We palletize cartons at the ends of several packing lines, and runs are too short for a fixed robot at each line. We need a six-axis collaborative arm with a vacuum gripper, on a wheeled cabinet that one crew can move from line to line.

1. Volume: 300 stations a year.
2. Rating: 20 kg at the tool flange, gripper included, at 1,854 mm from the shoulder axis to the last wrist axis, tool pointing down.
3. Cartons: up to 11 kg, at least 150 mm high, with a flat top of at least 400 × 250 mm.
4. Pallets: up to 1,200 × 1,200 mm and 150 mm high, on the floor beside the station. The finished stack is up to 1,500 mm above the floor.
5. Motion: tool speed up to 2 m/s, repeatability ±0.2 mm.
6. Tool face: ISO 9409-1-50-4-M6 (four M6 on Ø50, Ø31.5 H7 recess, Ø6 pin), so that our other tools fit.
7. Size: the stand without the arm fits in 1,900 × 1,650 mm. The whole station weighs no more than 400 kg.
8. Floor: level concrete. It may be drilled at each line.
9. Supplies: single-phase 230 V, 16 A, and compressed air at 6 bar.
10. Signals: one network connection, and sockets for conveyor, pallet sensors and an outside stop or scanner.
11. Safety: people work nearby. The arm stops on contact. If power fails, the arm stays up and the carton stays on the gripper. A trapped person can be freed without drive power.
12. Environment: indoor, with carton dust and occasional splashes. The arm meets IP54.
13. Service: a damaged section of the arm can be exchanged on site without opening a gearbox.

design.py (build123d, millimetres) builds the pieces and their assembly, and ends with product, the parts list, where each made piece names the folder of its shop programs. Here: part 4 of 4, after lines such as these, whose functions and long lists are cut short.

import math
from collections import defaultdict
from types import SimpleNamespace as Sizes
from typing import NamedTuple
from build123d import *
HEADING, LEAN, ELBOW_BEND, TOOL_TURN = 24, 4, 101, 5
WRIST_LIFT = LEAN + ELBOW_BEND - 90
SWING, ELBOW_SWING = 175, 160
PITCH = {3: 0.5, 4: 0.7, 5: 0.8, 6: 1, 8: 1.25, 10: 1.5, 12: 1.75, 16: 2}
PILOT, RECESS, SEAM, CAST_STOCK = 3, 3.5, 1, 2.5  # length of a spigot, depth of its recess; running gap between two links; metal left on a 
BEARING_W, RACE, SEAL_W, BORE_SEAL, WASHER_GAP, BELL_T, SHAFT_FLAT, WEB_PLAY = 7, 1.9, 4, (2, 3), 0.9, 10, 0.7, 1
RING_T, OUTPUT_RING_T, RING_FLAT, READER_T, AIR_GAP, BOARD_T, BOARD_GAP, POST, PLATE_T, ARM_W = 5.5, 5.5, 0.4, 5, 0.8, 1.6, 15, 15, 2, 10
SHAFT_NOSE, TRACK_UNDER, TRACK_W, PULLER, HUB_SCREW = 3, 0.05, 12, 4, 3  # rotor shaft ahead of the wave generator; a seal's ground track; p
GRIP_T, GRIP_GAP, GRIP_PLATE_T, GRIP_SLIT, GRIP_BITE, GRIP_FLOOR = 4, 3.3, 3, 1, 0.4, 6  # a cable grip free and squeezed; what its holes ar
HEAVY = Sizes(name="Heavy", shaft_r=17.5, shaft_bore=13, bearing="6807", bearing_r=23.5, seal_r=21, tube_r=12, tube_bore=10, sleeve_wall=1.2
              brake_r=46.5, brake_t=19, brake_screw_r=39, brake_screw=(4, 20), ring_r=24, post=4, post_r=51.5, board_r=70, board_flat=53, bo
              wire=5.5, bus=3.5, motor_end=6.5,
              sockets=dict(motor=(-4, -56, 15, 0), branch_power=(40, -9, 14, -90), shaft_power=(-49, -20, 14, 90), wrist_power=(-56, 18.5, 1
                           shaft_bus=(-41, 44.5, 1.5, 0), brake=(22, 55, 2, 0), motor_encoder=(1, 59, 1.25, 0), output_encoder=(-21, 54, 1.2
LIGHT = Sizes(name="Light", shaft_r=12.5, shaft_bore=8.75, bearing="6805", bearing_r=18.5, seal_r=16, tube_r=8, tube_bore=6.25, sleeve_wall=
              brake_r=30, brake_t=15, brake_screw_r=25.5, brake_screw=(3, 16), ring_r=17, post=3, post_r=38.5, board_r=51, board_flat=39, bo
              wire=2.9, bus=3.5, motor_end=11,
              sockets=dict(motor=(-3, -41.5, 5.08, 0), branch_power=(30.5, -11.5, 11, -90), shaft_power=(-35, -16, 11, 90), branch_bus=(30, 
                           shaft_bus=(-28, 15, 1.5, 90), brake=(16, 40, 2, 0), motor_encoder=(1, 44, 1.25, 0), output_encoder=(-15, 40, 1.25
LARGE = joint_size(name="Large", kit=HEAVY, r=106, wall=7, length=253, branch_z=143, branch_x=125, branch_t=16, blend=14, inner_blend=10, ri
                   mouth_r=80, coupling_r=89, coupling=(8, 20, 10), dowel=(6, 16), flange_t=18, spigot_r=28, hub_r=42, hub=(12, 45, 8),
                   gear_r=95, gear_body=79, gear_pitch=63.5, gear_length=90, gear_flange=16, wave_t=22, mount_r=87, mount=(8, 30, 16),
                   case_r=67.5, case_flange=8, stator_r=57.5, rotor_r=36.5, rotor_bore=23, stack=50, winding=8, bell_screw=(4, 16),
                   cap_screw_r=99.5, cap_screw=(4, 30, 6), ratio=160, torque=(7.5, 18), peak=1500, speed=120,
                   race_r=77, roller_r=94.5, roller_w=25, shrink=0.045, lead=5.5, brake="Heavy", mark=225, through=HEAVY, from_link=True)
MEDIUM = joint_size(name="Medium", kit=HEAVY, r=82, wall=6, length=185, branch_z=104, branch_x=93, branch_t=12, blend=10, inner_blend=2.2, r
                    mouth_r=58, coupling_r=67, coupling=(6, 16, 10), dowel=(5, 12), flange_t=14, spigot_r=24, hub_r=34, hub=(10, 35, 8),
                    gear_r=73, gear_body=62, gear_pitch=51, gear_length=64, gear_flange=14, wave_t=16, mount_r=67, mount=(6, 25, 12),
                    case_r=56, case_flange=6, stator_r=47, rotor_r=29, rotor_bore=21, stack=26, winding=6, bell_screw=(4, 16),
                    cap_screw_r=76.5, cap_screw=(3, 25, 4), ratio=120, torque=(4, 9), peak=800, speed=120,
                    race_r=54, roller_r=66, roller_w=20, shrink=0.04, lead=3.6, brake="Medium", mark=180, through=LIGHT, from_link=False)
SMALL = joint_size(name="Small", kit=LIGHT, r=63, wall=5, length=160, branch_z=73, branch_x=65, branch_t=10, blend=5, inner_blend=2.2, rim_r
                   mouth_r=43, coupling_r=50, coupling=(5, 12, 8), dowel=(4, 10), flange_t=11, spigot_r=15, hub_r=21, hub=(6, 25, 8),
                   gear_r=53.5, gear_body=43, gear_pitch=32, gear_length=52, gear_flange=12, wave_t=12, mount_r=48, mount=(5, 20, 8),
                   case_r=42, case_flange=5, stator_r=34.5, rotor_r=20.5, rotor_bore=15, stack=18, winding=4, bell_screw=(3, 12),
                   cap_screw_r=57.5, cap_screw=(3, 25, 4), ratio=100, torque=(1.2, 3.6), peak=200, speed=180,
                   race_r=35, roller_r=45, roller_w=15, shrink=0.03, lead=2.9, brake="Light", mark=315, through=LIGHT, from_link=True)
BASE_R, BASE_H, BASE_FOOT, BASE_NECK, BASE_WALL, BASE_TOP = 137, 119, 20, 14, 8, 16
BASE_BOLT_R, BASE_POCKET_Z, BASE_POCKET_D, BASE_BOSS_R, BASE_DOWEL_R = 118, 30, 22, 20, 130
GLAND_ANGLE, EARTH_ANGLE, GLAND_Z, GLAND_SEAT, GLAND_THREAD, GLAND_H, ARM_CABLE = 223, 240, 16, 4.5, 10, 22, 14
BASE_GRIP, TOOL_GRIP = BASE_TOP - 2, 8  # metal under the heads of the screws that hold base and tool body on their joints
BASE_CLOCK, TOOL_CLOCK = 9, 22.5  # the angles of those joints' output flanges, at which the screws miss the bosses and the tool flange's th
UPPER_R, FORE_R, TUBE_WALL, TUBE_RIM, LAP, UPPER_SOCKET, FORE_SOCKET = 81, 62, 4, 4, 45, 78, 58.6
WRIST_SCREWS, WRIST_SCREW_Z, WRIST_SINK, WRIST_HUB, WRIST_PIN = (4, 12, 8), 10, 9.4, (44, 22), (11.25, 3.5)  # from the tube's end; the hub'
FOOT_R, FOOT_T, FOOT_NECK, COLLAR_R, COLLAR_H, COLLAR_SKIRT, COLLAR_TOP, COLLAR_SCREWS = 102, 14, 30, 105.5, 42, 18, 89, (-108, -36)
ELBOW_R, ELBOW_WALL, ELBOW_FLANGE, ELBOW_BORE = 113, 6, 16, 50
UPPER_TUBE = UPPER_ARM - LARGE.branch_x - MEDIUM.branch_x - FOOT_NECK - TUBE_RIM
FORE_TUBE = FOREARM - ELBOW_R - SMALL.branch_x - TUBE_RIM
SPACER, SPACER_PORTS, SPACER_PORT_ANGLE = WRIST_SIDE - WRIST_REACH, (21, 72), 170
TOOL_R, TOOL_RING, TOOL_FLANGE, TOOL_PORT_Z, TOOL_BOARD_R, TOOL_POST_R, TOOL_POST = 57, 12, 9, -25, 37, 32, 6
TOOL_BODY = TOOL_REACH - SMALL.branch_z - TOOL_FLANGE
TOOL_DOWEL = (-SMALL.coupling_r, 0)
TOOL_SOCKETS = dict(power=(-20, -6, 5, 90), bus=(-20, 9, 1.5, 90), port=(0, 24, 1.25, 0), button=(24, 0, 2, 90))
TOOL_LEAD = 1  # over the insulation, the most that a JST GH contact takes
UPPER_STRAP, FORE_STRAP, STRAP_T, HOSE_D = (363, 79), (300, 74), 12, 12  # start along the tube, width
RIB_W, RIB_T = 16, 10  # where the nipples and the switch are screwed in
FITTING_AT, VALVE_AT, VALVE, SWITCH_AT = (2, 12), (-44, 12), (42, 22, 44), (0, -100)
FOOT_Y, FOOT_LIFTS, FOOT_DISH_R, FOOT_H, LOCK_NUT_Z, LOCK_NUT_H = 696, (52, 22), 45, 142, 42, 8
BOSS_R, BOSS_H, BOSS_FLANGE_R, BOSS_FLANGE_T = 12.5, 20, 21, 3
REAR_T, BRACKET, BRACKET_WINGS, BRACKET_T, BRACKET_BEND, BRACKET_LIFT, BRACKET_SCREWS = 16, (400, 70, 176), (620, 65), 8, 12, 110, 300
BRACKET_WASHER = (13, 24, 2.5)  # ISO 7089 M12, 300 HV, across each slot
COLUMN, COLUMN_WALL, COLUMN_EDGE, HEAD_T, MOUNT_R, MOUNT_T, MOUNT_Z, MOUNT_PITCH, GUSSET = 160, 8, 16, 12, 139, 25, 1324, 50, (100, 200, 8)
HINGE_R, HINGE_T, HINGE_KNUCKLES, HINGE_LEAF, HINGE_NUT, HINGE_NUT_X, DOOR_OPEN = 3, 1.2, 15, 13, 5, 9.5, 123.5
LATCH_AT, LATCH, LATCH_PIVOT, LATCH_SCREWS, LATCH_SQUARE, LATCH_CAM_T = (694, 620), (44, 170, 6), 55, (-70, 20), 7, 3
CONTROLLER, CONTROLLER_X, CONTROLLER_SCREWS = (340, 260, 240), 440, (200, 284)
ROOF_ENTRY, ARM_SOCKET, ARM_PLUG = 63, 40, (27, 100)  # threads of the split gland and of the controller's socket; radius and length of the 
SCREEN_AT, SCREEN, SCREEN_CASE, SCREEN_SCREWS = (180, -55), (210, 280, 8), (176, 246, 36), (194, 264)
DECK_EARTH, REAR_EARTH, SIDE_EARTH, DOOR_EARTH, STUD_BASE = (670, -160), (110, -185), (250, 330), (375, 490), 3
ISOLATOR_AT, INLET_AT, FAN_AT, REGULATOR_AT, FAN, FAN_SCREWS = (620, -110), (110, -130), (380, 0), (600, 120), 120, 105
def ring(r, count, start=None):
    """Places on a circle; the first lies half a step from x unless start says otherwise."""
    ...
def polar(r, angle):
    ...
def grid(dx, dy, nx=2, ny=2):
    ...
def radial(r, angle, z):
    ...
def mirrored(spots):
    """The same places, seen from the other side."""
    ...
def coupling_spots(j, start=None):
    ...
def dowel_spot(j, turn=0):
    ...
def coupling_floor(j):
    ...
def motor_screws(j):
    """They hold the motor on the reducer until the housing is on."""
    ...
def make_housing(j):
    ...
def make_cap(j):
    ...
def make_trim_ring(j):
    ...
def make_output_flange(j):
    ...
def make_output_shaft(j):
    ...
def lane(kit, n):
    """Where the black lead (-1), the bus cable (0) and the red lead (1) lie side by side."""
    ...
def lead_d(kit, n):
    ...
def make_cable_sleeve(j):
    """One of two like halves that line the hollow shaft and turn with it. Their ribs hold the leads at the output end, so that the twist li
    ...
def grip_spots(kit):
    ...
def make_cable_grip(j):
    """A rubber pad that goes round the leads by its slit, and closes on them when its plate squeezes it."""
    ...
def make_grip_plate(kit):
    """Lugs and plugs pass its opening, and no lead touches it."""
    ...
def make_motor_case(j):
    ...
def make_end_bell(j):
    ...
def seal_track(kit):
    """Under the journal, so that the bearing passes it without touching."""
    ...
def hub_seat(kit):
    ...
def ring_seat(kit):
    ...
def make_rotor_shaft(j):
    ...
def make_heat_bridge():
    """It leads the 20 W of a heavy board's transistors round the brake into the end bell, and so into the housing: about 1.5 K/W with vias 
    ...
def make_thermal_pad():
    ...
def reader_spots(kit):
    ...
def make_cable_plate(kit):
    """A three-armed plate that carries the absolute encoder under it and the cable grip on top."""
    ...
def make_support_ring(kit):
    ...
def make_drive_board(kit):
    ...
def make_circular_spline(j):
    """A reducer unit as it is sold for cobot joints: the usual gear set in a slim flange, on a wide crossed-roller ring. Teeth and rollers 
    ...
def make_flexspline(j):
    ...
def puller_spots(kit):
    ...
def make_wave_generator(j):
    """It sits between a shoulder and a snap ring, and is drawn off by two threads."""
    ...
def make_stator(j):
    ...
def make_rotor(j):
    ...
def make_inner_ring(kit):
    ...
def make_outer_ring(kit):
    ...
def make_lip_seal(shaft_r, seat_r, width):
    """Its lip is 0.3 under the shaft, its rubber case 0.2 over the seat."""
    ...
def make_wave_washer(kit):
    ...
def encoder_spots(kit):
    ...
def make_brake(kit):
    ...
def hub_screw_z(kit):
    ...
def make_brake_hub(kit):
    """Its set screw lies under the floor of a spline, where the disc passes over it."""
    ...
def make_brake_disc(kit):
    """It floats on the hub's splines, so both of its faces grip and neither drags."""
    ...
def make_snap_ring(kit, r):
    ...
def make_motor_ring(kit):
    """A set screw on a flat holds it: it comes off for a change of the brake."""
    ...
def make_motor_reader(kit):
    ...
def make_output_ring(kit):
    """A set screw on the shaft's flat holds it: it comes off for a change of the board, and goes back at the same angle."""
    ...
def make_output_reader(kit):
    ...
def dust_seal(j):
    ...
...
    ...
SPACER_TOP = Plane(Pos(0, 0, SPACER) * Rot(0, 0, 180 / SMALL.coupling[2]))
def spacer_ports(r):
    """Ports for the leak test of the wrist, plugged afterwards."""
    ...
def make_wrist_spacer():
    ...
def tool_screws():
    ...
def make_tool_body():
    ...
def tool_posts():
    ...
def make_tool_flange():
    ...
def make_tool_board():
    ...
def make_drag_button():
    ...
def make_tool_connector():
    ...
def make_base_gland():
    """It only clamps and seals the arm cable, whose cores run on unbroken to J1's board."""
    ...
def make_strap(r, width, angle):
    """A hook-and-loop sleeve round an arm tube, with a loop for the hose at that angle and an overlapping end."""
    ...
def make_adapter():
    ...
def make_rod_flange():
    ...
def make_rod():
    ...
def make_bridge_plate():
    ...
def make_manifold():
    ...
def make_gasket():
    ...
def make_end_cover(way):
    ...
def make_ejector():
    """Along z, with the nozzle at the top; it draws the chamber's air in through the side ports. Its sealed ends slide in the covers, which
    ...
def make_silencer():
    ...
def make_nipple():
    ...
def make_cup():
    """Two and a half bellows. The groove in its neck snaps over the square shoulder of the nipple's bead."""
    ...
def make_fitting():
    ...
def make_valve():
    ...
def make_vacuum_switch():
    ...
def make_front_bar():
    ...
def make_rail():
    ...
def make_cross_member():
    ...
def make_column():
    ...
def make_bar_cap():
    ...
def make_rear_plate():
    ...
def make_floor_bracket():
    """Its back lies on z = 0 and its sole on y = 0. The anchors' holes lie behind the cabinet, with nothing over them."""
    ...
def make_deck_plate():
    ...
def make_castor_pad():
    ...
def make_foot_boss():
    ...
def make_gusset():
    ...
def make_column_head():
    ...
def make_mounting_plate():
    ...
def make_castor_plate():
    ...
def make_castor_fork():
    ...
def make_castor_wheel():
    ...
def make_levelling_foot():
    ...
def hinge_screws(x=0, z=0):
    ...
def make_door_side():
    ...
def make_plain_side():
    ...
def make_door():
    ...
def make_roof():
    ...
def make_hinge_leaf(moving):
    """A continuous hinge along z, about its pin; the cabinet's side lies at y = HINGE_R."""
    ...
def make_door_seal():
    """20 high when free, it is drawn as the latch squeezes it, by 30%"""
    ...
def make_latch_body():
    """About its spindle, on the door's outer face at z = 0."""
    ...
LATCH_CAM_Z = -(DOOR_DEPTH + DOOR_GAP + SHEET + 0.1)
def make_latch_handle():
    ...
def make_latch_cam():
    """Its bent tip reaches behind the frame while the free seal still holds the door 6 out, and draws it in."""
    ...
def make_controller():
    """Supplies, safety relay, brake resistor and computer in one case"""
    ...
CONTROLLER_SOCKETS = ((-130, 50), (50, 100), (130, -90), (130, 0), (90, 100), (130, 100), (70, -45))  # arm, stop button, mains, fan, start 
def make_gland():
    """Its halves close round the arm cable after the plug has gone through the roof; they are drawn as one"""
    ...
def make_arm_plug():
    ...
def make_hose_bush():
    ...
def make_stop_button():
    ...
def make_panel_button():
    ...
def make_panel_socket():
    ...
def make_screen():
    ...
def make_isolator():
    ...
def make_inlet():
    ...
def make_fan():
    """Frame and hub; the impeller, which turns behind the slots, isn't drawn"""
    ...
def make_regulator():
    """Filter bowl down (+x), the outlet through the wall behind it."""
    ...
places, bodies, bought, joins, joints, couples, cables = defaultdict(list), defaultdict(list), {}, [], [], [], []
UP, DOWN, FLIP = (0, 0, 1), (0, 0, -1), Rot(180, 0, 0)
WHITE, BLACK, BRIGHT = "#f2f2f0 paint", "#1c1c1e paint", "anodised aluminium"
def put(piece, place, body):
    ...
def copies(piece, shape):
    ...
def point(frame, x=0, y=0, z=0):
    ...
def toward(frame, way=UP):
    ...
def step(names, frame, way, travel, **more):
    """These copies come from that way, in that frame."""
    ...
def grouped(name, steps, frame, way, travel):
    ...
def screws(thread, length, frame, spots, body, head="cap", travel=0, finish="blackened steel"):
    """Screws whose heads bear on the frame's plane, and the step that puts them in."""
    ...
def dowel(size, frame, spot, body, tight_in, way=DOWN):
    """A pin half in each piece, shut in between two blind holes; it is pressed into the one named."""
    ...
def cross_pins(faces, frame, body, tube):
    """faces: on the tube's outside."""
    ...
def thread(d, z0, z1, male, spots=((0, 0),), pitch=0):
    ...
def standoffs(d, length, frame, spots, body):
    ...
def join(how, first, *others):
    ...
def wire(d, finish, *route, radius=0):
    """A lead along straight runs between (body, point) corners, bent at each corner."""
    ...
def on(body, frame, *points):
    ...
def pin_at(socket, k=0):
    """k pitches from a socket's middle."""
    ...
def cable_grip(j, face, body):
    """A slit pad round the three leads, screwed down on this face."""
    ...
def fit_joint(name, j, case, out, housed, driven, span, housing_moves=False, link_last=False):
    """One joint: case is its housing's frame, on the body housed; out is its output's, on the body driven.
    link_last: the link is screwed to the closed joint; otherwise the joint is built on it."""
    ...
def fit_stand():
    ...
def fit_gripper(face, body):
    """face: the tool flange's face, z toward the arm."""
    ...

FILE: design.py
def fit_arm(stand):
    base = Pos(0, 0, MOUNT_Z)
    out1 = base * Pos(0, 0, BASE_H)
    case1 = out1 * Rot(0, 0, 90 + HEADING)
    out2 = case1 * LARGE.branch.location
    case2 = out2 * Rot(0, 0, -LEAN)
    upper = case2 * LARGE.branch.location
    elbow_branch = upper * Pos(0, 0, FOOT_NECK + UPPER_TUBE + TUBE_RIM) * FLIP
    case3 = elbow_branch * MEDIUM.branch.location.inverse()
    out3 = case3 * Rot(0, 0, 180 - ELBOW_BEND)
    fore = out3 * ELBOW_END.location
    wrist_branch = fore * Pos(0, 0, FORE_TUBE + TUBE_RIM) * FLIP
    case4 = wrist_branch * SMALL.branch.location.inverse()
    spacer_at = case4 * Rot(0, 0, -WRIST_LIFT) * Pos(0, 0, -SPACER)
    out4 = spacer_at * SPACER_TOP.location
    case5 = spacer_at * SMALL.branch.location.inverse()
    out5 = case5 * Rot(0, 0, -90)
    case6 = out5 * SMALL.branch.location.inverse()
    out6 = case6 * Rot(0, 0, 180 - TOOL_TURN)
    face = out6 * Pos(0, 0, -TOOL_BODY - TOOL_FLANGE)

    about = lambda pose, swing=SWING: [-swing - pose, swing - pose]
    j1 = fit_joint("J1", LARGE, case1, out1 * Rot(0, 0, BASE_CLOCK), "shoulder", "frame", about(HEADING), True, link_last=True)
    j2 = fit_joint("J2", LARGE, case2, out2, "upper arm", "shoulder", about(-LEAN), True)
    j3 = fit_joint("J3", MEDIUM, case3, out3, "upper arm", "forearm", about(-ELBOW_BEND, ELBOW_SWING))
    j4 = fit_joint("J4", SMALL, case4, out4, "forearm", "wrist 1", about(-WRIST_LIFT))
    j5 = fit_joint("J5", SMALL, case5, out5, "wrist 1", "wrist 2", about(-90))
    j6 = fit_joint("J6", SMALL, case6, out6 * Rot(0, 0, TOOL_CLOCK), "wrist 2", "tool", about(-TOOL_TURN), link_last=True)

    # The arm is four units: shoulder, upper arm, elbow and wrist. Each is built, run in and calibrated on the bench, and they part again without a gear being opened.
    gland, earth = base * radial(BASE_R - GLAND_SEAT, GLAND_ANGLE, GLAND_Z).location, base * radial(BASE_R - 2, EARTH_ANGLE, GLAND_Z - 3).location
    shoulder = [*j1.output, step(j1.housing, case1, UP, LARGE.length + 10), *j1.closing,
                *grouped("base", [step(put("Base", base, "frame"), base, UP, 10), step(put("Base gland", gland, "frame"), gland, UP, 25), screws(4, 6, earth, [(0, 0)], "frame", "button")], base, DOWN, 30),
                screws(LARGE.coupling[0], 30, out1 * Pos(0, 0, -BASE_GRIP) * FLIP, mirrored(coupling_spots(LARGE, BASE_CLOCK)), "frame", travel=BASE_H + 20),
                *j2.output, step(j2.housing, case2, UP, LARGE.length + 10), *j2.closing, *j1.capping]

    foot, tube, collar = put("Foot flange", upper, "upper arm"), put("Upper tube", upper * Pos(0, 0, FOOT_NECK), "upper arm"), put("Collar", upper, "upper arm")
    flange = put("Upper flange", elbow_branch, "upper arm")
    join("glue", tube, foot, flange)
    upper_arm = [step(tube, upper, UP, 10), step(foot, upper, DOWN, LAP + 10), step(collar, upper, UP, UPPER_TUBE + 50), step(flange, upper, UP, LAP + 10),
                 *cross_pins(upper_pins(UPPER_R), upper * Pos(0, 0, FOOT_NECK), "upper arm", tube),
                 dowel(LARGE.dowel, upper, dowel_spot(LARGE), "upper arm", foot), dowel(MEDIUM.dowel, elbow_branch, dowel_spot(MEDIUM), "upper arm", flange),
                 *[s for end in (upper, elbow_branch) for s in cable_grip(LARGE, end * Pos(0, 0, -PILOT) * FLIP, "upper arm")]]

    bend, tube = put("Elbow", out3, "forearm"), put("Forearm tube", fore, "forearm")
    join("glue", tube, bend)
    elbow = [step(bend, out3, UP, 10), step(tube, fore, UP, LAP + 10), *cross_pins(forearm_pins(FORE_R), fore, "forearm", tube),
             *j3.output, step(j3.housing, case3, UP, MEDIUM.length + 15), *j3.closing]

    flange, spacer = put("Forearm flange", wrist_branch, "forearm"), put("Wrist spacer", spacer_at, "wrist 1")
    wrist = [step(flange, wrist_branch, UP, 10), dowel(SMALL.dowel, wrist_branch, dowel_spot(SMALL), "forearm", flange),
             dowel(SMALL.dowel, wrist_branch * wrist_key(FORE_R - SMALL.dowel[1] / 2 - 0.5).location, (0, 0), "forearm", flange, UP), step(j4.housing, wrist_branch, DOWN, 20),
             screws(SMALL.coupling[0], 16, wrist_branch * Pos(0, 0, head_floor(SMALL)), coupling_spots(SMALL), "forearm", travel=LAP + 15),
             *grouped("wrist 1", [step(spacer, spacer_at, UP, 10), dowel(SMALL.dowel, spacer_at, dowel_spot(SMALL), "wrist 1", spacer), step(j5.housing, spacer_at, DOWN, 20),
                                  screws(SMALL.coupling[0], 20, spacer_at * Pos(0, 0, coupling_floor(SMALL) + 8), coupling_spots(SMALL), "wrist 1", travel=SPACER + 20),
                                  *[screws(4, 6, spacer_at * at.location, [(0, 0)], "wrist 1", "set") for at in spacer_ports(SMALL.r - 1)], *j4.output], out4, DOWN, 170), *j4.closing,
             *grouped("wrist 2", [step(j6.housing, out5, UP, 10), *j5.output], out5, DOWN, 170), *j5.closing, *grouped("wrist 3", j6.output, out6, DOWN, 170), *j6.closing,
             *cable_grip(SMALL, wrist_branch * Pos(0, 0, GRIP_FLOOR - PILOT), "forearm"), *j4.capping, *j5.capping, *j6.capping]

    button, port = (out6 * radial(TOOL_R - 2, angle, TOOL_PORT_Z).location for angle in (0, 90))
    flange, board = put("Tool flange", face, "tool"), face * Pos(0, 0, TOOL_FLANGE + PILOT + TOOL_POST)
    wrist += [*grouped("tool end", [step(put("Tool body", out6, "tool"), out6, UP, 10), step(put("Drag button", button, "tool"), button, UP, 20),
                                    step(put("Tool connector", port, "tool"), port, UP, 20)], out6, DOWN, 20),
              screws(SMALL.coupling[0], 16, out6 * Pos(0, 0, -TOOL_GRIP) * FLIP, mirrored(coupling_spots(SMALL, TOOL_CLOCK)), "tool", travel=TOOL_BODY + 15),
              *grouped("tool flange", [step(flange, face, UP, 10), dowel(SMALL.dowel, face * Pos(0, 0, TOOL_FLANGE), TOOL_DOWEL, "tool", flange, UP),
                                       standoffs(3, TOOL_POST, board * Pos(0, 0, -TOOL_POST), tool_posts(), "tool"),
                                       step(put("Tool board", board, "tool"), face, UP, 10), screws(3, 6, board * Pos(0, 0, BOARD_T), tool_posts(), "tool", "button")], face, DOWN, 40),
              screws(5, 12, face * Pos(0, 0, 5.5) * FLIP, tool_screws(), "tool")]

    lift = toward(upper, (0, 0, 600))  # the collar slides up the tube while the screws under it are driven
    bolts = screws(12, 50, base * Pos(0, 0, BASE_POCKET_Z), base_bolts(), "frame")["put"]
    steps = [*grouped("shoulder", shoulder, base, UP, 30), *[{"put": [bolt], "path": [[0, 0, 55], [2 * x, 2 * y, 0]]} for bolt, (x, y) in zip(bolts, base_bolts())], *stand.plugging,
             *grouped("upper arm", [*upper_arm, *grouped("elbow", elbow, upper, UP, 30),
                                    screws(MEDIUM.coupling[0], 20, elbow_branch * Pos(0, 0, head_floor(MEDIUM)), coupling_spots(MEDIUM), "upper arm", travel=UPPER_TUBE + FOOT_NECK + 25)], upper, UP, 30),
             {**screws(LARGE.coupling[0], 25, upper * Pos(0, 0, FOOT_T), coupling_spots(LARGE), "upper arm"), "aside": {collar: lift}},
             *[screws(3, 10, upper * at.location, [(0, 0)], "upper arm", "countersunk") for at in collar_screws(COLLAR_R - 0.2)], *j2.capping,
             *grouped("wrist", wrist, fore, UP, LAP + 10),
             *[screws(*WRIST_SCREWS[:2], fore * at.location, [(0, 0)], "forearm", "countersunk") for at in wrist_screws(FORE_R - 0.22, FORE_TUBE - WRIST_SCREW_Z)], *j3.capping]
    gripper = fit_gripper(face, "tool")
    straps = [put("Upper strap", upper * Pos(0, 0, UPPER_STRAP[0]), "upper arm"), put("Forearm strap", fore * Pos(0, 0, FORE_STRAP[0]), "forearm")]
    join("tie", straps[0], "Upper tube-1")
    join("tie", straps[1], tube)
    steps += [*gripper.steps, step(straps, base, UP, 10, in_place="tied")]

    # The 48 V pair and the bus cable go from board to board, fine-stranded and made for torsion. They are held at both ends of each hollow shaft,
    # at both ends of the upper arm and at the wrist end of the forearm, so that no twist or weight reaches a lug or a plug.
    pad = BOARD_T
    for n, colour in zip((-1, 0, 1), ("black rubber", "violet rubber", "red rubber")):
        heavy, light, wide, fine = lead_d(HEAVY, n), lead_d(LIGHT, n), lane(HEAVY, n), lane(LIGHT, n)
        in_cable = (0, n * HEAVY.wire / 2) if n else (3.7, 0)
        wire(heavy, colour, *on("frame", gland, (*in_cable, -GLAND_THREAD), (*in_cable, -50)), *on("frame", j1.core, (0, wide, GLAND_Z - BASE_H)), *j1.by_shaft(n)[::-1])
        wire(heavy, colour, *j1.by_branch(n), *j2.by_shaft(n)[::-1])
        half_turn = [(*polar(wide, 90 + 45 * part), 30 + part * (UPPER_TUBE - 30) / 4) for part in range(5)]
        wire(heavy, colour, *j2.by_branch(n), *on("upper arm", upper, *half_turn), *j3.by_branch(n)[::-1])
        wire(light, colour, *j3.by_shaft(n, "wrist_power"), *on("forearm", out3, (0, -fine, -45), (45, -fine, -ELBOW_R), (ELBOW_R + 60, -fine, -ELBOW_R)), *j4.by_branch(n)[::-1])
        wire(light, colour, *j4.by_shaft(n), *j5.by_branch(n)[::-1])
        wire(light, colour, *j5.by_shaft(n), *j6.by_branch(n)[::-1])
        x, y = pin_at(TOOL_SOCKETS["power" if n else "bus"], n / 2)
        wire(light, colour, *j6.by_shaft(n), *on("tool", j6.core, (0, fine, -9)), *on("tool", board, (x, y, 15), (x, y, pad)))
    # Leads of AWG 26, two for the button and eight for the connector: two each for 24 V and ground, the outputs for vacuum and blow-off, the switch's input and a free one.
    for at, socket, apart, colours in ((button, "button", -4, ("brown", "blue")), (port, "port", 1.25, ("brown", "brown", "blue", "blue", "black", "grey", "white", "yellow"))):
        for n, colour in enumerate(colours):
            pitches = n - (len(colours) - 1) / 2
            row, (x, y) = pitches * apart, pin_at(TOOL_SOCKETS[socket], pitches)
            wire(TOOL_LEAD, colour + " rubber", *on("tool", at, (2, row, -15), (2, row, -19)), *on("tool", board, (x, y, 16), (x, y, pad)))
    wire(5, "black rubber", *on("tool", port, (0, 0, 28), (0, 0, 45)), *on("tool", gripper.fitting, (-15, -40, 208), (-36, 18, 200), (-26, 4, 100)), *on("tool", gripper.valve, (6, 0, VALVE[2] + 22), (6, 0, VALVE[2])))
    wire(6, "black rubber", *on("tool", gripper.valve, (-8, 11, 10), (-8, 50, 4), (-20, 54, -54), (-75, 10, -50), (-80, -60, 28)), *on("tool", gripper.switch, (-70, 0, 14), (-11, 0, 14)))

    cable_gland, hose_gland = stand.glands
    leaving = base * Rot(0, 0, GLAND_ANGLE)
    curl = [(*polar(122, angle), -40) for angle in (335, 20)]
    wire(ARM_CABLE, "black rubber", *on("frame", gland, (0, 0, -GLAND_THREAD)), *on("frame", leaving, (208, 0, GLAND_Z), (190, 102, -12), (60, 135, -38)), *on("frame", base, *curl),
         *on("frame", cable_gland, (-120, -55, 12), (-100, -42, 85), (0, 0, 85), (0, 0, -300)), *on("frame", stand.plug, (0, 0, ARM_PLUG[1] + 150), (0, 0, ARM_PLUG[1])), radius=3.2 * ARM_CABLE)
    behind, over = UPPER_R + HOSE_D / 2 + 1, FORE_R + HOSE_D / 2 + 1
    # The hose slides in its bush and in the loops of the straps; a long loop of it hangs in the cabinet and pays out as the joints turn.
    wire(HOSE_D, "#e8e8e4 plastic", *on("frame", stand.regulator, (0, 0, -16), (0, 55, -360)), *on("frame", hose_gland, (265, 25, -960), (0, 25, -960), (0, 0, -250), (0, 0, 110)),
         *on("shoulder", case1, (40, -170, 110), (200, -170, 150)), *on("upper arm", upper, (0, -behind, 200), (0, -behind, UPPER_STRAP[0] - 10), (0, -behind, UPPER_STRAP[0] + UPPER_STRAP[1] + 10), (0, -behind, 680)),
         *on("upper arm", case3, (60, -150, 80), (-60, -150, -30)), *on("forearm", fore, (-40, over + 14, -110), (-6, over + 2, 20), (0, over, 150), (0, over, FORE_STRAP[0] - 10), (0, over, FORE_STRAP[0] + FORE_STRAP[1] + 70)),
         *on("forearm", case4, (92, 73, 80), (30, 99, 80), (-50, 84, 76), (-112, 18, 65)), *on("tool", gripper.fitting, (-27, 34, 246), (0, 4, 70), (0, 0, 8)), radius=200)
    return Sizes(steps=steps, joints=(j1, j2, j3, j4, j5, j6), face=face, gripper=gripper)


if __name__ == "__main__":
    stand = fit_stand()
    arm = fit_arm(stand)
    assembly = Compound(children=[
        *copies("Deck plate", make_deck_plate()),  # Deck plate
        *copies("Rail", make_rail()),  # Rail
        *copies("Cross member", make_cross_member()),  # Cross member
        *copies("Front bar", make_front_bar()),  # Front bar
        *copies("Rear plate", make_rear_plate()),  # Rear plate
        *copies("Floor bracket", make_floor_bracket()),  # Floor bracket
        *copies("Bar cap", make_bar_cap()),  # Bar cap
        *copies("Castor pad", make_castor_pad()),  # Castor pad
        *copies("Foot boss", make_foot_boss()),  # Foot boss
        *copies("Column", make_column()),  # Column
        *copies("Column head", make_column_head()),  # Column head
        *copies("Gusset", make_gusset()),  # Gusset
        *copies("Mounting plate", make_mounting_plate()),  # Mounting plate
        *copies("Castor plate", make_castor_plate()),  # Castor plate
        *copies("Castor fork", make_castor_fork()),  # Castor fork
        *copies("Castor wheel", make_castor_wheel()),  # Castor wheel
        *copies("Levelling foot", make_levelling_foot()),  # Levelling foot
        *copies("Door side", make_door_side()),  # Door side
        *copies("Plain side", make_plain_side()),  # Plain side
        *copies("Roof", make_roof()),  # Roof
        *copies("Door", make_door()),  # Door
        *copies("Door seal", make_door_seal()),  # Door seal
        *copies("Latch body", make_latch_body()),  # Latch body
        *copies("Latch handle", make_latch_handle()),  # Latch handle
        *copies("Latch cam", make_latch_cam()),  # Latch cam
        *copies("Weld nut", make_weld_nut()),  # Weld nut
        *copies("Controller", make_controller()),  # Controller
        *copies("Gland", make_gland()),  # Gland
        *copies("Hose bush", make_hose_bush()),  # Hose bush
        *copies("Stop button", make_stop_button()),  # Stop button
        *copies("Start button", make_panel_button()),  # Start button
        *copies("Release button", make_panel_button()),  # Release button
        *copies("Touch screen", make_screen()),  # Touch screen
        *copies("Network socket", make_panel_socket()),  # Network socket
        *copies("Signal socket", make_panel_socket()),  # Signal socket
        *copies("Isolator", make_isolator()),  # Isolator
        *copies("Fan", make_fan()),  # Fan
        *copies("Base", make_base()),  # Base
        *copies("Base gland", make_base_gland()),  # Base gland
        *copies("Arm plug", make_arm_plug()),  # Arm plug
        *copies("Foot flange", make_foot_flange()),  # Foot flange
        *copies("Upper tube", make_upper_tube()),  # Upper tube
        *copies("Collar", make_collar()),  # Collar
        *copies("Elbow", make_elbow()),  # Elbow
        *copies("Forearm tube", make_forearm_tube()),  # Forearm tube
        *copies("Wrist spacer", make_wrist_spacer()),  # Wrist spacer
        *copies("Tool body", make_tool_body()),  # Tool body
        *copies("Tool flange", make_tool_flange()),  # Tool flange
        *copies("Tool board", make_tool_board()),  # Tool board
        *copies("Drag button", make_drag_button()),  # Drag button
        *copies("Tool connector", make_tool_connector()),  # Tool connector
        *copies("Adapter", make_adapter()),  # Adapter
        *copies("Rod flange", make_rod_flange()),  # Rod flange
        *copies("Rod", make_rod()),  # Rod
        *copies("Bridge plate", make_bridge_plate()),  # Bridge plate
        *copies("Manifold", make_manifold()),  # Manifold
        *copies("Gasket", make_gasket()),  # Gasket
        *copies("Ejector", make_ejector()),  # Ejector
        *copies("Silencer", make_silencer()),  # Silencer
        *copies("Nipple", make_nipple()),  # Nipple
        *copies("Cup", make_cup()),  # Cup
        *copies("Valve", make_valve()),  # Valve
        *copies("Vacuum switch", make_vacuum_switch()),  # Vacuum switch
        *copies("Supply cover", make_end_cover(1)),  # Supply cover
        *copies("Exhaust cover", make_end_cover(-1)),  # Exhaust cover
        *copies("Hose fitting", make_fitting()),  # Hose fitting
        *copies("Upper flange", make_tube_flange(MEDIUM)),  # Upper flange
        *copies("Forearm flange", make_tube_flange(SMALL)),  # Forearm flange
        *copies("Upper strap", make_strap(UPPER_R, UPPER_STRAP[1], -90)),  # Upper strap
        *copies("Forearm strap", make_strap(FORE_R, FORE_STRAP[1], 90)),  # Forearm strap
        *copies("Fixed leaf", make_hinge_leaf(0)),  # Fixed leaf
        *copies("Door leaf", make_hinge_leaf(1)),  # Door leaf
        *copies("Mains inlet", make_inlet()),  # Mains inlet
        *copies("Filter regulator", make_regulator()),  # Filter regulator
        *copies("Lock nut", make_nut(16, 24, LOCK_NUT_H)),  # Lock nut
        *copies("Earth stud", make_earth_stud()),  # Earth stud
        *copies("Earth nut", make_nut(6, 10, 5.2)),  # Earth nut
        *copies("Gland nut", make_nut(20, 26, 5)),  # Gland nut
        *copies("Large gland nut", make_nut(ROOF_ENTRY, 75, 8)),  # Large gland nut
        *copies("Panel nut", make_nut(22, 28, 5)),  # Panel nut
        *copies("Large housing", make_housing(LARGE)),  # Large housing
        *copies("Large cap", make_cap(LARGE)),  # Large cap
        *copies("Large trim ring", make_trim_ring(LARGE)),  # Large trim ring
        *copies("Large output flange", make_output_flange(LARGE)),  # Large output flange
        *copies("Large output shaft", make_output_shaft(LARGE)),  # Large output shaft
        *copies("Large cable sleeve", make_cable_sleeve(LARGE)),  # Large cable sleeve
        *copies("Large cable grip", make_cable_grip(LARGE)),  # Large cable grip
        *copies("Large motor case", make_motor_case(LARGE)),  # Large motor case
        *copies("Large end bell", make_end_bell(LARGE)),  # Large end bell
        *copies("Large rotor shaft", make_rotor_shaft(LARGE)),  # Large rotor shaft
        *copies("Large circular spline", make_circular_spline(LARGE)),  # Large circular spline
        *copies("Large flexspline", make_flexspline(LARGE)),  # Large flexspline
        *copies("Large wave generator", make_wave_generator(LARGE)),  # Large wave generator
        *copies("Large stator", make_stator(LARGE)),  # Large stator
        *copies("Large rotor", make_rotor(LARGE)),  # Large rotor
        *copies("Large dust seal", make_o_ring(*dust_seal(LARGE))),  # Large dust seal
        *copies("Large glide ring", make_glide_ring(LARGE)),  # Large glide ring
        *copies("Large cap seal", make_o_ring(*cap_seal(LARGE))),  # Large cap seal
        *copies("Medium housing", make_housing(MEDIUM)),  # Medium housing
        *copies("Medium cap", make_cap(MEDIUM)),  # Medium cap
        *copies("Medium trim ring", make_trim_ring(MEDIUM)),  # Medium trim ring
        *copies("Medium output flange", make_output_flange(MEDIUM)),  # Medium output flange
        *copies("Medium output shaft", make_output_shaft(MEDIUM)),  # Medium output shaft
        *copies("Medium cable sleeve", make_cable_sleeve(MEDIUM)),  # Medium cable sleeve
        *copies("Medium cable grip", make_cable_grip(MEDIUM)),  # Medium cable grip
        *copies("Medium motor case", make_motor_case(MEDIUM)),  # Medium motor case
        *copies("Medium end bell", make_end_bell(MEDIUM)),  # Medium end bell
        *copies("Medium rotor shaft", make_rotor_shaft(MEDIUM)),  # Medium rotor shaft
        *copies("Medium circular spline", make_circular_spline(MEDIUM)),  # Medium circular spline
        *copies("Medium flexspline", make_flexspline(MEDIUM)),  # Medium flexspline
        *copies("Medium wave generator", make_wave_generator(MEDIUM)),  # Medium wave generator
        *copies("Medium stator", make_stator(MEDIUM)),  # Medium stator
        *copies("Medium rotor", make_rotor(MEDIUM)),  # Medium rotor
        *copies("Medium dust seal", make_o_ring(*dust_seal(MEDIUM))),  # Medium dust seal
        *copies("Medium glide ring", make_glide_ring(MEDIUM)),  # Medium glide ring
        *copies("Medium cap seal", make_o_ring(*cap_seal(MEDIUM))),  # Medium cap seal
        *copies("Medium brake", make_brake(HEAVY)),  # Medium brake
        *copies("Medium brake disc", make_brake_disc(HEAVY)),  # Medium brake disc
        *copies("Small housing", make_housing(SMALL)),  # Small housing
        *copies("Small cap", make_cap(SMALL)),  # Small cap
        *copies("Small trim ring", make_trim_ring(SMALL)),  # Small trim ring
        *copies("Small output flange", make_output_flange(SMALL)),  # Small output flange
        *copies("Small output shaft", make_output_shaft(SMALL)),  # Small output shaft
        *copies("Small cable sleeve", make_cable_sleeve(SMALL)),  # Small cable sleeve
        *copies("Small cable grip", make_cable_grip(SMALL)),  # Small cable grip
        *copies("Small motor case", make_motor_case(SMALL)),  # Small motor case
        *copies("Small end bell", make_end_bell(SMALL)),  # Small end bell
        *copies("Small rotor shaft", make_rotor_shaft(SMALL)),  # Small rotor shaft
        *copies("Small circular spline", make_circular_spline(SMALL)),  # Small circular spline
        *copies("Small flexspline", make_flexspline(SMALL)),  # Small flexspline
        *copies("Small wave generator", make_wave_generator(SMALL)),  # Small wave generator
        *copies("Small stator", make_stator(SMALL)),  # Small stator
        *copies("Small rotor", make_rotor(SMALL)),  # Small rotor
        *copies("Small dust seal", make_o_ring(*dust_seal(SMALL))),  # Small dust seal
        *copies("Small glide ring", make_glide_ring(SMALL)),  # Small glide ring
        *copies("Small cap seal", make_o_ring(*cap_seal(SMALL))),  # Small cap seal
        *copies("Heavy drive board", make_drive_board(HEAVY)),  # Heavy drive board
        *copies("Heat bridge", make_heat_bridge()),  # Heat bridge
        *copies("Thermal pad", make_thermal_pad()),  # Thermal pad
        *copies("Heavy cable plate", make_cable_plate(HEAVY)),  # Heavy cable plate
        *copies("Heavy grip plate", make_grip_plate(HEAVY)),  # Heavy grip plate
        *copies("Heavy support ring", make_support_ring(HEAVY)),  # Heavy support ring
        *copies("Heavy inner ring", make_inner_ring(HEAVY)),  # Heavy inner ring
        *copies("Heavy outer ring", make_outer_ring(HEAVY)),  # Heavy outer ring
        *copies("Heavy lip seal", make_lip_seal(seal_track(HEAVY), HEAVY.seal_r, SEAL_W)),  # Heavy lip seal
        *copies("Heavy bore seal", make_lip_seal(HEAVY.tube_r - TRACK_UNDER, HEAVY.tube_r + BORE_SEAL[0], BORE_SEAL[1])),  # Heavy bore seal
        *copies("Heavy wave washer", make_wave_washer(HEAVY)),  # Heavy wave washer
        *copies("Heavy brake", make_brake(HEAVY)),  # Heavy brake
        *copies("Heavy brake disc", make_brake_disc(HEAVY)),  # Heavy brake disc
        *copies("Heavy brake hub", make_brake_hub(HEAVY)),  # Heavy brake hub
        *copies("Heavy snap ring", make_snap_ring(HEAVY, HEAVY.shaft_r)),  # Heavy snap ring
        *copies("Heavy nose ring", make_snap_ring(HEAVY, hub_seat(HEAVY))),  # Heavy nose ring
        *copies("Heavy motor encoder", make_motor_reader(HEAVY)),  # Heavy motor encoder
        *copies("Heavy motor encoder ring", make_motor_ring(HEAVY)),  # Heavy motor encoder ring
        *copies("Heavy output encoder", make_output_reader(HEAVY)),  # Heavy output encoder
        *copies("Heavy output encoder ring", make_output_ring(HEAVY)),  # Heavy output encoder ring
        *copies("Light drive board", make_drive_board(LIGHT)),  # Light drive board
        *copies("Light cable plate", make_cable_plate(LIGHT)),  # Light cable plate
        *copies("Light grip plate", make_grip_plate(LIGHT)),  # Light grip plate
        *copies("Light support ring", make_support_ring(LIGHT)),  # Light support ring
        *copies("Light inner ring", make_inner_ring(LIGHT)),  # Light inner ring
        *copies("Light outer ring", make_outer_ring(LIGHT)),  # Light outer ring
        *copies("Light lip seal", make_lip_seal(seal_track(LIGHT), LIGHT.seal_r, SEAL_W)),  # Light lip seal
        *copies("Light bore seal", make_lip_seal(LIGHT.tube_r - TRACK_UNDER, LIGHT.tube_r + BORE_SEAL[0], BORE_SEAL[1])),  # Light bore seal
        *copies("Light wave washer", make_wave_washer(LIGHT)),  # Light wave washer
        *copies("Light brake", make_brake(LIGHT)),  # Light brake
        *copies("Light brake disc", make_brake_disc(LIGHT)),  # Light brake disc
        *copies("Light brake hub", make_brake_hub(LIGHT)),  # Light brake hub
        *copies("Light snap ring", make_snap_ring(LIGHT, LIGHT.shaft_r)),  # Light snap ring
        *copies("Light nose ring", make_snap_ring(LIGHT, hub_seat(LIGHT))),  # Light nose ring
        *copies("Light motor encoder", make_motor_reader(LIGHT)),  # Light motor encoder
        *copies("Light motor encoder ring", make_motor_ring(LIGHT)),  # Light motor encoder ring
        *copies("Light output encoder", make_output_reader(LIGHT)),  # Light output encoder
        *copies("Light output encoder ring", make_output_ring(LIGHT)),  # Light output encoder ring
        *copies("Bolt M8x12", make_screw(8, 12, "hexagon")),  # Bolt M8x12
        *copies("Button screw M3x6", make_screw(3, 6, "button")),  # Button screw M3x6
        *copies("Button screw M3x8", make_screw(3, 8, "button")),  # Button screw M3x8
        *copies("Button screw M3x12", make_screw(3, 12, "button")),  # Button screw M3x12
        *copies("Button screw M4x6", make_screw(4, 6, "button")),  # Button screw M4x6
        *copies("Button screw M4x8", make_screw(4, 8, "button")),  # Button screw M4x8
        *copies("Button screw M4x10", make_screw(4, 10, "button")),  # Button screw M4x10
        *copies("Button screw M5x10", make_screw(5, 10, "button")),  # Button screw M5x10
        *copies("Countersunk screw M3x10", make_screw(3, 10, "countersunk")),  # Countersunk screw M3x10
        *copies("Countersunk screw M3x12", make_screw(3, 12, "countersunk")),  # Countersunk screw M3x12
        *copies("Countersunk screw M4x12", make_screw(4, 12, "countersunk")),  # Countersunk screw M4x12
        *copies("Dowel 4x10", make_dowel(4, 10)),  # Dowel 4x10
        *copies("Dowel 4x16", make_dowel(4, 16)),  # Dowel 4x16
        *copies("Dowel 5x12", make_dowel(5, 12)),  # Dowel 5x12
        *copies("Dowel 5x20", make_dowel(5, 20)),  # Dowel 5x20
        *copies("Dowel 6x12", make_dowel(6, 12)),  # Dowel 6x12
        *copies("Dowel 6x16", make_dowel(6, 16)),  # Dowel 6x16
        *copies("Dowel 6x24", make_dowel(6, 24)),  # Dowel 6x24
        *copies("Dowel 8x20", make_dowel(8, 20)),  # Dowel 8x20
        *copies("Plug screw M3x3", make_screw(3, 3, "set")),  # Plug screw M3x3
        *copies("Plug screw M3x6", make_screw(3, 6, "set")),  # Plug screw M3x6
        *copies("Plug screw M3x8", make_screw(3, 8, "set")),  # Plug screw M3x8
        *copies("Plug screw M3x12", make_screw(3, 12, "set")),  # Plug screw M3x12
        *copies("Plug screw M4x6", make_screw(4, 6, "set")),  # Plug screw M4x6
        *copies("Plug screw M4x8", make_screw(4, 8, "set")),  # Plug screw M4x8
        *copies("Plug screw M10x10", make_screw(10, 10, "set")),  # Plug screw M10x10
        *copies("Screw M3x10", make_screw(3, 10)),  # Screw M3x10
        *copies("Screw M3x12", make_screw(3, 12)),  # Screw M3x12
        *copies("Screw M3x16", make_screw(3, 16)),  # Screw M3x16
        *copies("Screw M3x25", make_screw(3, 25)),  # Screw M3x25
        *copies("Screw M3x30", make_screw(3, 30)),  # Screw M3x30
        *copies("Screw M4x16", make_screw(4, 16)),  # Screw M4x16
        *copies("Screw M4x20", make_screw(4, 20)),  # Screw M4x20
        *copies("Screw M4x30", make_screw(4, 30)),  # Screw M4x30
        *copies("Screw M5x8", make_screw(5, 8)),  # Screw M5x8
        *copies("Screw M5x12", make_screw(5, 12)),  # Screw M5x12
        *copies("Screw M5x16", make_screw(5, 16)),  # Screw M5x16
        *copies("Screw M5x20", make_screw(5, 20)),  # Screw M5x20
        *copies("Screw M5x25", make_screw(5, 25)),  # Screw M5x25
        *copies("Screw M6x12", make_screw(6, 12)),  # Screw M6x12
        *copies("Screw M6x16", make_screw(6, 16)),  # Screw M6x16
        *copies("Screw M6x20", make_screw(6, 20)),  # Screw M6x20
        *copies("Screw M6x25", make_screw(6, 25)),  # Screw M6x25
        *copies("Screw M6x30", make_screw(6, 30)),  # Screw M6x30

        *copies("Screw M8x20", make_screw(8, 20)),  # Screw M8x20
        *copies("Screw M8x25", make_screw(8, 25)),  # Screw M8x25
        *copies("Screw M8x30", make_screw(8, 30)),  # Screw M8x30
        *copies("Screw M10x35", make_screw(10, 35)),  # Screw M10x35
        *copies("Screw M12x25", make_screw(12, 25)),  # Screw M12x25
        *copies("Screw M12x45", make_screw(12, 45)),  # Screw M12x45
        *copies("Screw M12x50", make_screw(12, 50)),  # Screw M12x50
        *copies("Standoff M3x6", make_standoff(3, 6)),  # Standoff M3x6
        *copies("Standoff M3x15", make_standoff(3, 15)),  # Standoff M3x15
        *copies("Standoff M3x30", make_standoff(3, 30)),  # Standoff M3x30
        *copies("Standoff M4x15", make_standoff(4, 15)),  # Standoff M4x15
        *copies("Standoff M4x34", make_standoff(4, 34)),  # Standoff M4x34
        *copies("Washer M12", make_washer(*BRACKET_WASHER)),  # Washer M12
    ])

    def made(material, finish, *names):
        return {name: {"folder": name.lower().replace(" ", "_"), "material": material, "finish": finish} for name in names}

    def unit(name, finish, grams, **more):
        return {"bought": name, "finish": finish, "grams": grams, **more}

    def each(*names, of=(LARGE, MEDIUM, SMALL)):
        return [f"{size.name} {name}" for size in of for name in names]

    def joint_units(j, size, gear_grams, motor, motor_grams, rating, brake_grams):
        reducer = f"strain wave reducer for cobot joints, size {size}, {j.ratio}:1, hollow, flange {2 * j.gear_r:g}, with crossed-roller output bearing on a {2 * j.race_r + 4} mm pitch circle"
        motor = f"frameless servo motor {2 * j.stator_r:g} x {j.stack}, 48 V, {motor}, {j.torque[0]} N m rated, {j.torque[1]} N m peak, with keyway and thermistor"
        brake, top, under = f"spring-applied brake 48 V, {rating}, with floating disc", j.kit.brake_t, j.gear_z - j.gear_flange
        return {f"{j.name} circular spline": unit(reducer, "steel", gear_grams[0],
                                                  threads=thread(j.mount[0], j.gear_z, under, False, ring(j.mount_r, j.mount[2])) + thread(3, j.gear_z, under, False, motor_screws(j))),
                f"{j.brake} brake": unit(brake, "blackened steel", brake_grams[0], threads=thread(3, top, top - 7, False, encoder_spots(j.kit))),
                f"{j.brake} brake disc": unit(brake, "steel", brake_grams[1]),
                f"{j.name} glide ring": {"bought": f"PTFE glide ring of a rotary seal, for a {2 * j.skirt_r} mm bore", "material": "PTFE", "finish": "grey plastic", "flexible": True},
                f"{j.name} flexspline": unit(reducer, "steel", gear_grams[1]),
                f"{j.name} wave generator": unit(reducer, "steel", gear_grams[2], threads=thread(PULLER, j.wave_z, j.wave_z + j.wave_t, False, puller_spots(j.kit))),
                f"{j.name} stator": unit(motor, "copper", motor_grams[0]), f"{j.name} rotor": unit(motor, "blackened steel", motor_grams[1]),
                f"{j.name} dust seal": {"bought": "ORING {:g}x{:g}".format(*dust_seal(j)), "material": "rubber NBR"},
                f"{j.name} cap seal": {"bought": "ORING {:g}x{:g}".format(*cap_seal(j)), "material": "rubber NBR"}}

    def set_screw_thread(outer, inner, z):
        return [{"male": False, "d": 3, "pitch": PITCH[3], "from": [outer, 0, z], "to": [inner, 0, z]}]

    def kit_units(k, grams):
        bearing = f"ball bearing {k.bearing}-2RS, {2 * k.shaft_r:g} x {2 * k.bearing_r:g} x {BEARING_W}"
        return {f"{k.name} inner ring": {"bought": bearing, "finish": "steel"}, f"{k.name} outer ring": {"bought": bearing, "finish": "steel"},
                f"{k.name} lip seal": unit(f"rotary shaft seal {2 * k.shaft_r:g} x {2 * k.seal_r:g} x {SEAL_W}", "black rubber", 3, material="rubber FKM"),
                f"{k.name} bore seal": unit(f"slim rotary shaft seal {2 * k.tube_r} x {2 * (k.tube_r + BORE_SEAL[0])} x {BORE_SEAL[1]}", "black rubber", 1, material="rubber FKM"),
                f"{k.name} wave washer": unit(f"wave spring washer for a {k.bearing} bearing", "blackened steel", 2, material="spring steel", flexible=True),
                f"{k.name} snap ring": unit(f"snap ring for a {2 * k.shaft_r:g} mm shaft, {k.snap_t} thick", "blackened steel", grams[0], material="spring steel", flexible=True),
                f"{k.name} nose ring": unit(f"snap ring for a {2 * hub_seat(k):g} mm shaft, {k.snap_t} thick", "blackened steel", grams[0], material="spring steel", flexible=True),
                f"{k.name} brake hub": unit(f"splined set-screw hub of a {2 * k.brake_r:g} mm holding brake", "steel", grams[1],
                                            threads=set_screw_thread(k.shaft_r + 1.5, hub_seat(k) - SHAFT_FLAT, hub_screw_z(k))),
                f"{k.name} motor encoder": unit(f"incremental encoder read head 5 V for a {2 * k.ring_r} mm ring", "black plastic", grams[2]),
                f"{k.name} motor encoder ring": unit(f"incremental magnet ring {2 * k.ring_r} mm on a set-screw hub", "blackened steel", grams[3],
                                                     threads=set_screw_thread(k.ring_r, ring_seat(k), RING_T / 2)),
                f"{k.name} output encoder": unit(f"absolute encoder read head 5 V, 20 bit, for a {2 * k.ring_r} mm ring", "green plastic", 12, threads=thread(3, 0, -READER_T, False, reader_spots(k) + grip_spots(k))),
                f"{k.name} output encoder ring": unit(f"absolute magnet ring {2 * k.ring_r} mm on a set-screw hub", "blackened steel", grams[4],
                                                      threads=set_screw_thread(k.ring_r, k.tube_r - 0.5, OUTPUT_RING_T / 2))}

    KITS = (HEAVY, LIGHT)
    castor, piano, latch = "swivel castor 75 mm, 300 kg, with top plate", "continuous hinge, stainless, with M4 clinch nuts in one leaf", "flush quarter-turn cabinet latch with detent and lock"
    in_panel = thread(22, 0, -12, True, pitch=1.5)

    def reach(turn, lean, bend, twist, roll=0):
        return {"J1": turn, "J2": -lean, "J3": bend, "J4": bend - lean, "J5": roll, "J6": twist}

    def set_down(*names):
        return {joint["name"]: joint["range"][1] for joint in joints if joint["name"] in names}

    product = {
        "name": "Six-axis palletizing cobot on a wheeled cabinet",
        "yearly": 300,
        "pieces": {
            **made("aluminium A356", WHITE, "Base", "Elbow", *each("housing")),
            **made("aluminium 6061-T6", WHITE, "Upper tube", "Forearm tube", "Foot flange", "Upper flange", "Forearm flange", "Wrist spacer", *each("cap")),
            **made("aluminium 6061-T6", BRIGHT, "Tool body", "Tool flange", "Adapter", "Rod flange", "Rod", "Bridge plate"),
            **made("aluminium 6061-T6", "#8c8f93 anodised aluminium", *each("trim ring")),
            **made("aluminium 6061-T6", "aluminium", "Heat bridge", *each("motor case", "end bell")),
            **made("aluminium 6061-T6", "#1a1a1a anodised", "Supply cover", "Exhaust cover"),
            **made("aluminium 6063-T6", BRIGHT, "Manifold"),
            **made("aluminium 7075-T6", "aluminium", *each("output flange")),
            **made("aluminium 5052-H32", "aluminium", *each("cable plate", "grip plate", of=KITS)),
            **made("alloy steel 42CrMo4", "steel", *each("rotor shaft", "output shaft")),
            **made("PA6", "white plastic", *each("cable sleeve")),
            **made("acetal (POM)", "white plastic", *each("support ring", of=KITS)),
            **made("FR4", "green plastic", "Tool board", *each("drive board", of=KITS)),
            **made("ABS", "#9a9a9a plastic", "Collar"),
            **made("rubber NBR", "black rubber", "Gasket", *each("cable grip")),
            **made("mild steel S235", BLACK, "Deck plate", "Rail", "Cross member", "Front bar", "Rear plate", "Floor bracket", "Bar cap", "Castor pad", "Column", "Column head", "Gusset", "Mounting plate"),
            "Foot boss": {**made("mild steel S235", BLACK, "Foot boss")["Foot boss"], "threads": thread(16, 0, BOSS_H, False)},
            **made("steel DC01", BLACK, "Door side", "Plain side", "Roof", "Door"),
            **joint_units(LARGE, 50, (4900, 3000, 800), "2.5 kW at 3200 rpm", (1700, 480), "12 W, 8 N m", (630, 18)),
            **joint_units(MEDIUM, 40, (2150, 1100, 400), "1 kW at 2400 rpm", (760, 220), "10 W, 5 N m", (610, 18)),
            **joint_units(SMALL, 25, (730, 340, 120), "380 W at 3000 rpm", (260, 75), "7 W, 1.5 N m", (200, 12)),
            **kit_units(HEAVY, (3, 40, 25, 35, 45)),
            **kit_units(LIGHT, (2, 18, 14, 18, 22)),
            "Castor plate": unit(castor, "blackened steel", 400), "Castor fork": unit(castor, "blackened steel", 450), "Castor wheel": unit(castor, "black plastic", 250),
            "Levelling foot": unit("levelling foot M16, 90 mm dish with anti-slip pad", "chrome", 620, threads=thread(16, 36, FOOT_H, True)),
            "Lock nut": {"bought": "ISO4035 M16", "finish": "chrome"},
            "Washer M12": {"bought": "ISO7089 M12", "finish": "blackened steel"},
            "Fixed leaf": unit(piano, "stainless steel", 180, material="stainless steel 304",
                               threads=[{"male": False, "d": 4, "pitch": PITCH[4], "from": [x, HINGE_R, z], "to": [x, HINGE_R - HINGE_NUT, z]} for x, z in hinge_screws()]),
            "Door leaf": unit(piano, "stainless steel", 120, material="stainless steel 304"),
            "Door seal": unit("self-adhesive door seal of soft PU foam, 15 kPa at 30%, 8 x 20, drawn as squeezed to 14", "black rubber", 60, material="foam"),
            "Latch body": unit(latch, BLACK, 190, threads=thread(4, 0, LATCH[2] - 0.8, False, [(0, dz - LATCH_PIVOT) for dz in LATCH_SCREWS])),
            "Latch handle": unit(latch, BLACK, 90, threads=thread(5, LATCH_CAM_Z - LATCH_CAM_T + 0.3, LATCH_CAM_Z - LATCH_CAM_T + 12, False)),
            "Latch cam": unit("latch cam 58 mm, with a ramped tip and a square eye", "zinc steel", 27),
            "Weld nut": unit("round-base weld nut M6", BLACK, 5, material="mild steel S235", threads=thread(6, -0.9, 6, False)),
            "Controller": unit("robot controller 230 V, earthed, with 16 A mains fuse, fused 48 V 3 kW and 24 V supplies, contactor, timed two-channel safety relay, brake resistor, network and 16 + 16 I/O", "grey paint", 12000,
                               threads=thread(ARM_SOCKET, CONTROLLER[2], CONTROLLER[2] + ARM_SOCKET / 2, True, CONTROLLER_SOCKETS[:1], 1.5)),
            "Arm plug": unit("hybrid plug M40 x 1.5, 70 A power contacts for 10 mm2 and four signal contacts, with cable clamp", "chrome", 380, threads=thread(ARM_SOCKET, 0, ARM_SOCKET / 2, False, pitch=1.5)),
            "Gland": unit("split cable gland M63 x 1.5 with a grommet for 14 mm", "black plastic", 60, threads=thread(ROOF_ENTRY, 0, -12, True, pitch=1.5)),
            "Hose bush": unit("smooth hose bush M20, 14 mm bore", "black plastic", 6, threads=thread(20, 0, -10, True, pitch=1.5)),
            "Earth stud": unit("weld-on earthing stud M6 with round base", "copper", 9, material="mild steel S235", threads=thread(6, STUD_BASE, STUD_BASE + 9, True)),
            "Earth nut": {"bought": "ISO4032 M6", "finish": "zinc steel"},
            "Gland nut": unit("lock nut M20 x 1.5", "black plastic", 3, threads=thread(20, 0, 5, False, pitch=1.5)),
            "Large gland nut": unit("steel lock nut M63 x 1.5", BLACK, 110, material="mild steel S235", threads=thread(ROOF_ENTRY, 0, 8, False, pitch=1.5)),
            "Panel nut": unit("panel nut M22 x 1.5", "black plastic", 3, threads=thread(22, 0, 5, False, pitch=1.5)),
            "Stop button": unit("emergency stop button 22 mm, two channels, 24 V", "red plastic", 70, threads=in_panel),
            "Start button": unit("start and reset push button 22 mm, 24 V", "green plastic", 45, threads=in_panel),
            "Release button": unit("guarded hold-to-run push button 22 mm, two channels, 24 V", "yellow plastic", 50, threads=in_panel),
            "Touch screen": unit("panel-mount touch screen 10 inch, 24 V 8 W", "black plastic", 1100, threads=thread(4, 0, SCREEN[2] - 1, False, grid(*SCREEN_SCREWS))),
            "Network socket": unit("RJ45 panel socket 22 mm", "black plastic", 20, threads=in_panel),
            "Signal socket": unit("round panel socket 22 mm, 8 pins, 24 V", "black plastic", 20, threads=in_panel),
            "Thermal pad": unit("self-adhesive insulating thermal gap pad 2 mm, 6 W/mK", "grey rubber", 5, material="silicone"),
            "Isolator": unit("rotary mains switch 230 V 25 A, two poles", "yellow plastic", 110, threads=in_panel),
            "Mains inlet": unit("mains inlet socket 230 V 16 A with earth", "blue plastic", 40, threads=in_panel),
            "Fan": unit("fan 120 mm, 24 V 4 W", "black plastic", 160, threads=thread(4, 0, -12, False, grid(FAN_SCREWS, FAN_SCREWS))),
            "Filter regulator": unit("air filter regulator G1/4, 6 bar", "grey plastic", 350, threads=thread(4, 0, 10, False, grid(40, 0, 2, 1))),
            "Base gland": unit("cable gland M20 x 1.5 with strain relief, for cables of 10 to 14 mm", "black plastic", 14, threads=thread(20, 0, -GLAND_THREAD, True, pitch=1.5)),
            "Drag button": unit("push button M16, 24 V", "stainless steel", 14, threads=thread(16, 0, -15, True, pitch=1)),
            "Tool connector": unit("M12 connector, 8 pins, 24 V 1.5 A, with its plug", "black plastic", 22, threads=thread(12, 0, -15, True, pitch=1)),
            "Upper strap": unit("hook-and-loop hose strap, 80 mm", "black fabric", 70, material="fabric"),
            "Forearm strap": unit("hook-and-loop hose strap, 75 mm", "black fabric", 50, material="fabric"),
            "Ejector": unit("three-stage vacuum ejector cartridge, 6 bar, 240 l/min, with exhaust tube and seals", "grey plastic", 110),
            "Silencer": unit("silencer M16 x 1.5", "brass", 18, threads=thread(16, 0, -9, True, pitch=1.5)),
            "Nipple": unit("suction cup nipple M10 x 1 with 15 mm bead, check valve and seal ring", "#1a1a1a anodised", 13, threads=thread(10, 0, RIB_T, True, pitch=1)),
            "Cup": unit("bellows suction cup 58 mm, 2.5 folds, grooved for a 15 mm bead", "#0b62d0 rubber", 28, material="silicone"),
            "Hose fitting": unit("push-in fitting M12 x 1.5 for 12 mm hose, with seal ring", "chrome", 28, threads=thread(12, 0, -8, True, pitch=1.5)),
            "Valve": unit("twin 2/2 solenoid valve 24 V 2 W, vacuum normally open, blow-off normally shut, with port seals", "#e4e4e4 plastic", 85),
            "Vacuum switch": unit("vacuum switch 24 V, M10 x 1, with seal ring", "black plastic", 20, threads=thread(10, 0, -RIB_T, True, pitch=1)),
            **bought,
        },
        "bodies": bodies,
        "joins": joins,
        "joints": joints,
        "couples": couples,
        "stops": [{"joint": "door", "at": 0, "between": stand.door_stop}, {"joint": "door", "at": DOOR_OPEN, "between": stand.door_open},
                  *[{"joint": "floor bracket", "at": at, "between": stand.bracket_stop} for at in (0, BRACKET_LIFT)]],
        # Ratings are the motor's, times the ratio, at 80% efficiency; the reducers limit the peaks.
        # At top speed the windings give back 41 to 43 V. The controller also keeps the tool under 2 m/s and all drives together under 3 kW.
        # The brakes give 1,280, 600 and 150 N m at the joints: about 1.4, 1.6 and 2.2 times what arm and payload ask at full stretch, and under the reducers' peaks.
        "drives": [j.drive for j in arm.joints],
        # The gripper's 8 kg count in the payload, which leaves 12 kg for a carton.
        "tools": [{"on": "Tool flange-1", "at": point(arm.face), "payload_kg": 20}],
        # 230 V, 16 A: mains inlet, isolator, fuse in the controller, on three-core cords with earth. Green and yellow leads earth the cabinet, the deck and the door.
        # 48 V drive rail, fused at 63 A: from the controller's contactor by the 70 A plug and the arm cable, whose red and black pair runs on unbroken to J1, and so from board to board to the six bridges and the tool board. The brake resistor is on the arm's side of the contactor and holds it under 54 V.
        #   To J3 the pair is 10 mm2, on 85 A screw terminals (M5 plus, M4 minus). J3's board feeds the wrists through a 25 A fuse, by 2.5 mm2 on 50 A screw terminals (M4 plus, M3 minus), whose ring lugs pass the hollow shafts.
        #   Each bridge feeds its motor by the yellow, blue and brown leads, rated and peak: 48 and 75 A at J1 and J2 (10 mm2), 20 and 42 A at J3 (4 mm2), on 85 A terminals; 7.5 and 16 A at J4 to J6 (2.5 mm2, 16 A plug).
        # The violet bus cable has four cores: the CAN pair, the logic line and the safe line. Its latching plugs, 9 x 5, pass the hollow shafts too.
        # 48 V logic line, 0.3 A, fused at 2 A, never cut by a stop: each board makes 5 V and 3.3 V of it, or of the drive rail if it fails, for its processor, motor encoder (grey lead), output encoder and winding thermistor (white leads).
        # 48 V safe line, 1.4 A, fused at 2 A, through two contacts of the safety relay: the only supply of the brake coils (grey leads) and of the 12 V for the gate drivers.
        #   No motor can feed it, so when it opens the springs close the brakes and the bridges die, whatever a processor or a brake's transistor does.
        #   A 33 V suppressor in series with each freewheeling diode runs the coil down, and the brake bites in about 25 ms; at worst, with no motor torque, the load at full stretch has then sunk 2 mm.
        #   22 uF behind a diode keep the gate drivers going for about 50 ms, in which the processor shorts the windings.
        # 24 V, 1.5 A: from the tool board by the tool connector to both coils of the valve and the vacuum switch; the drag button is an input of that board. Without power the vacuum stays on.
        # 24 V, 3 A: from the controller to the fan, the screen, the start and release buttons and the rear sockets (grey leads), and through both channels of the stop button (yellow lead) to the safety relay.
        #   At a stop, from that button or from the rear socket, the drives ramp down; after 0.5 s the relay opens the contactor and the safe line in any case. The start button resets it.
        #   To free a person, the release button feeds the safe line alone while it is held, and the brake chosen on the screen opens without drive power.
        "cables": cables,
        "order": stand.steps + arm.steps,
        "show": [{"move": set_down("foot 1", "foot 2", "floor bracket"), "seconds": 0.6},
                 {"move": set_down("lock nut 1", "lock nut 2"), "seconds": 0.3},
                 {"move": reach(-24, 56, 13, -90), "seconds": 1.4},
                 {"move": reach(-24, 38, 2, -90), "seconds": 0.8},
                 {"move": reach(66, 42, 22, 90), "seconds": 1.6},
                 {"move": reach(66, 62, 12, 90), "seconds": 0.8},
                 {"move": reach(45, 24, 15, 50, 35), "seconds": 1.1},
                 {"move": reach(0, 0, 0, 0), "seconds": 0.9}],
        "spec": {"grams": 88000 + 8000 + 254000, "volts": 230, "watts": 624, "mates": [["Tool flange-1", "PCD 50"]],
                 "flows": [{"of": "air", "bar": 6, "in": point(arm.gripper.fitting, z=4), "out": point(arm.gripper.silencer, 2.8, 0, 2), "bore": 3}]},
    }
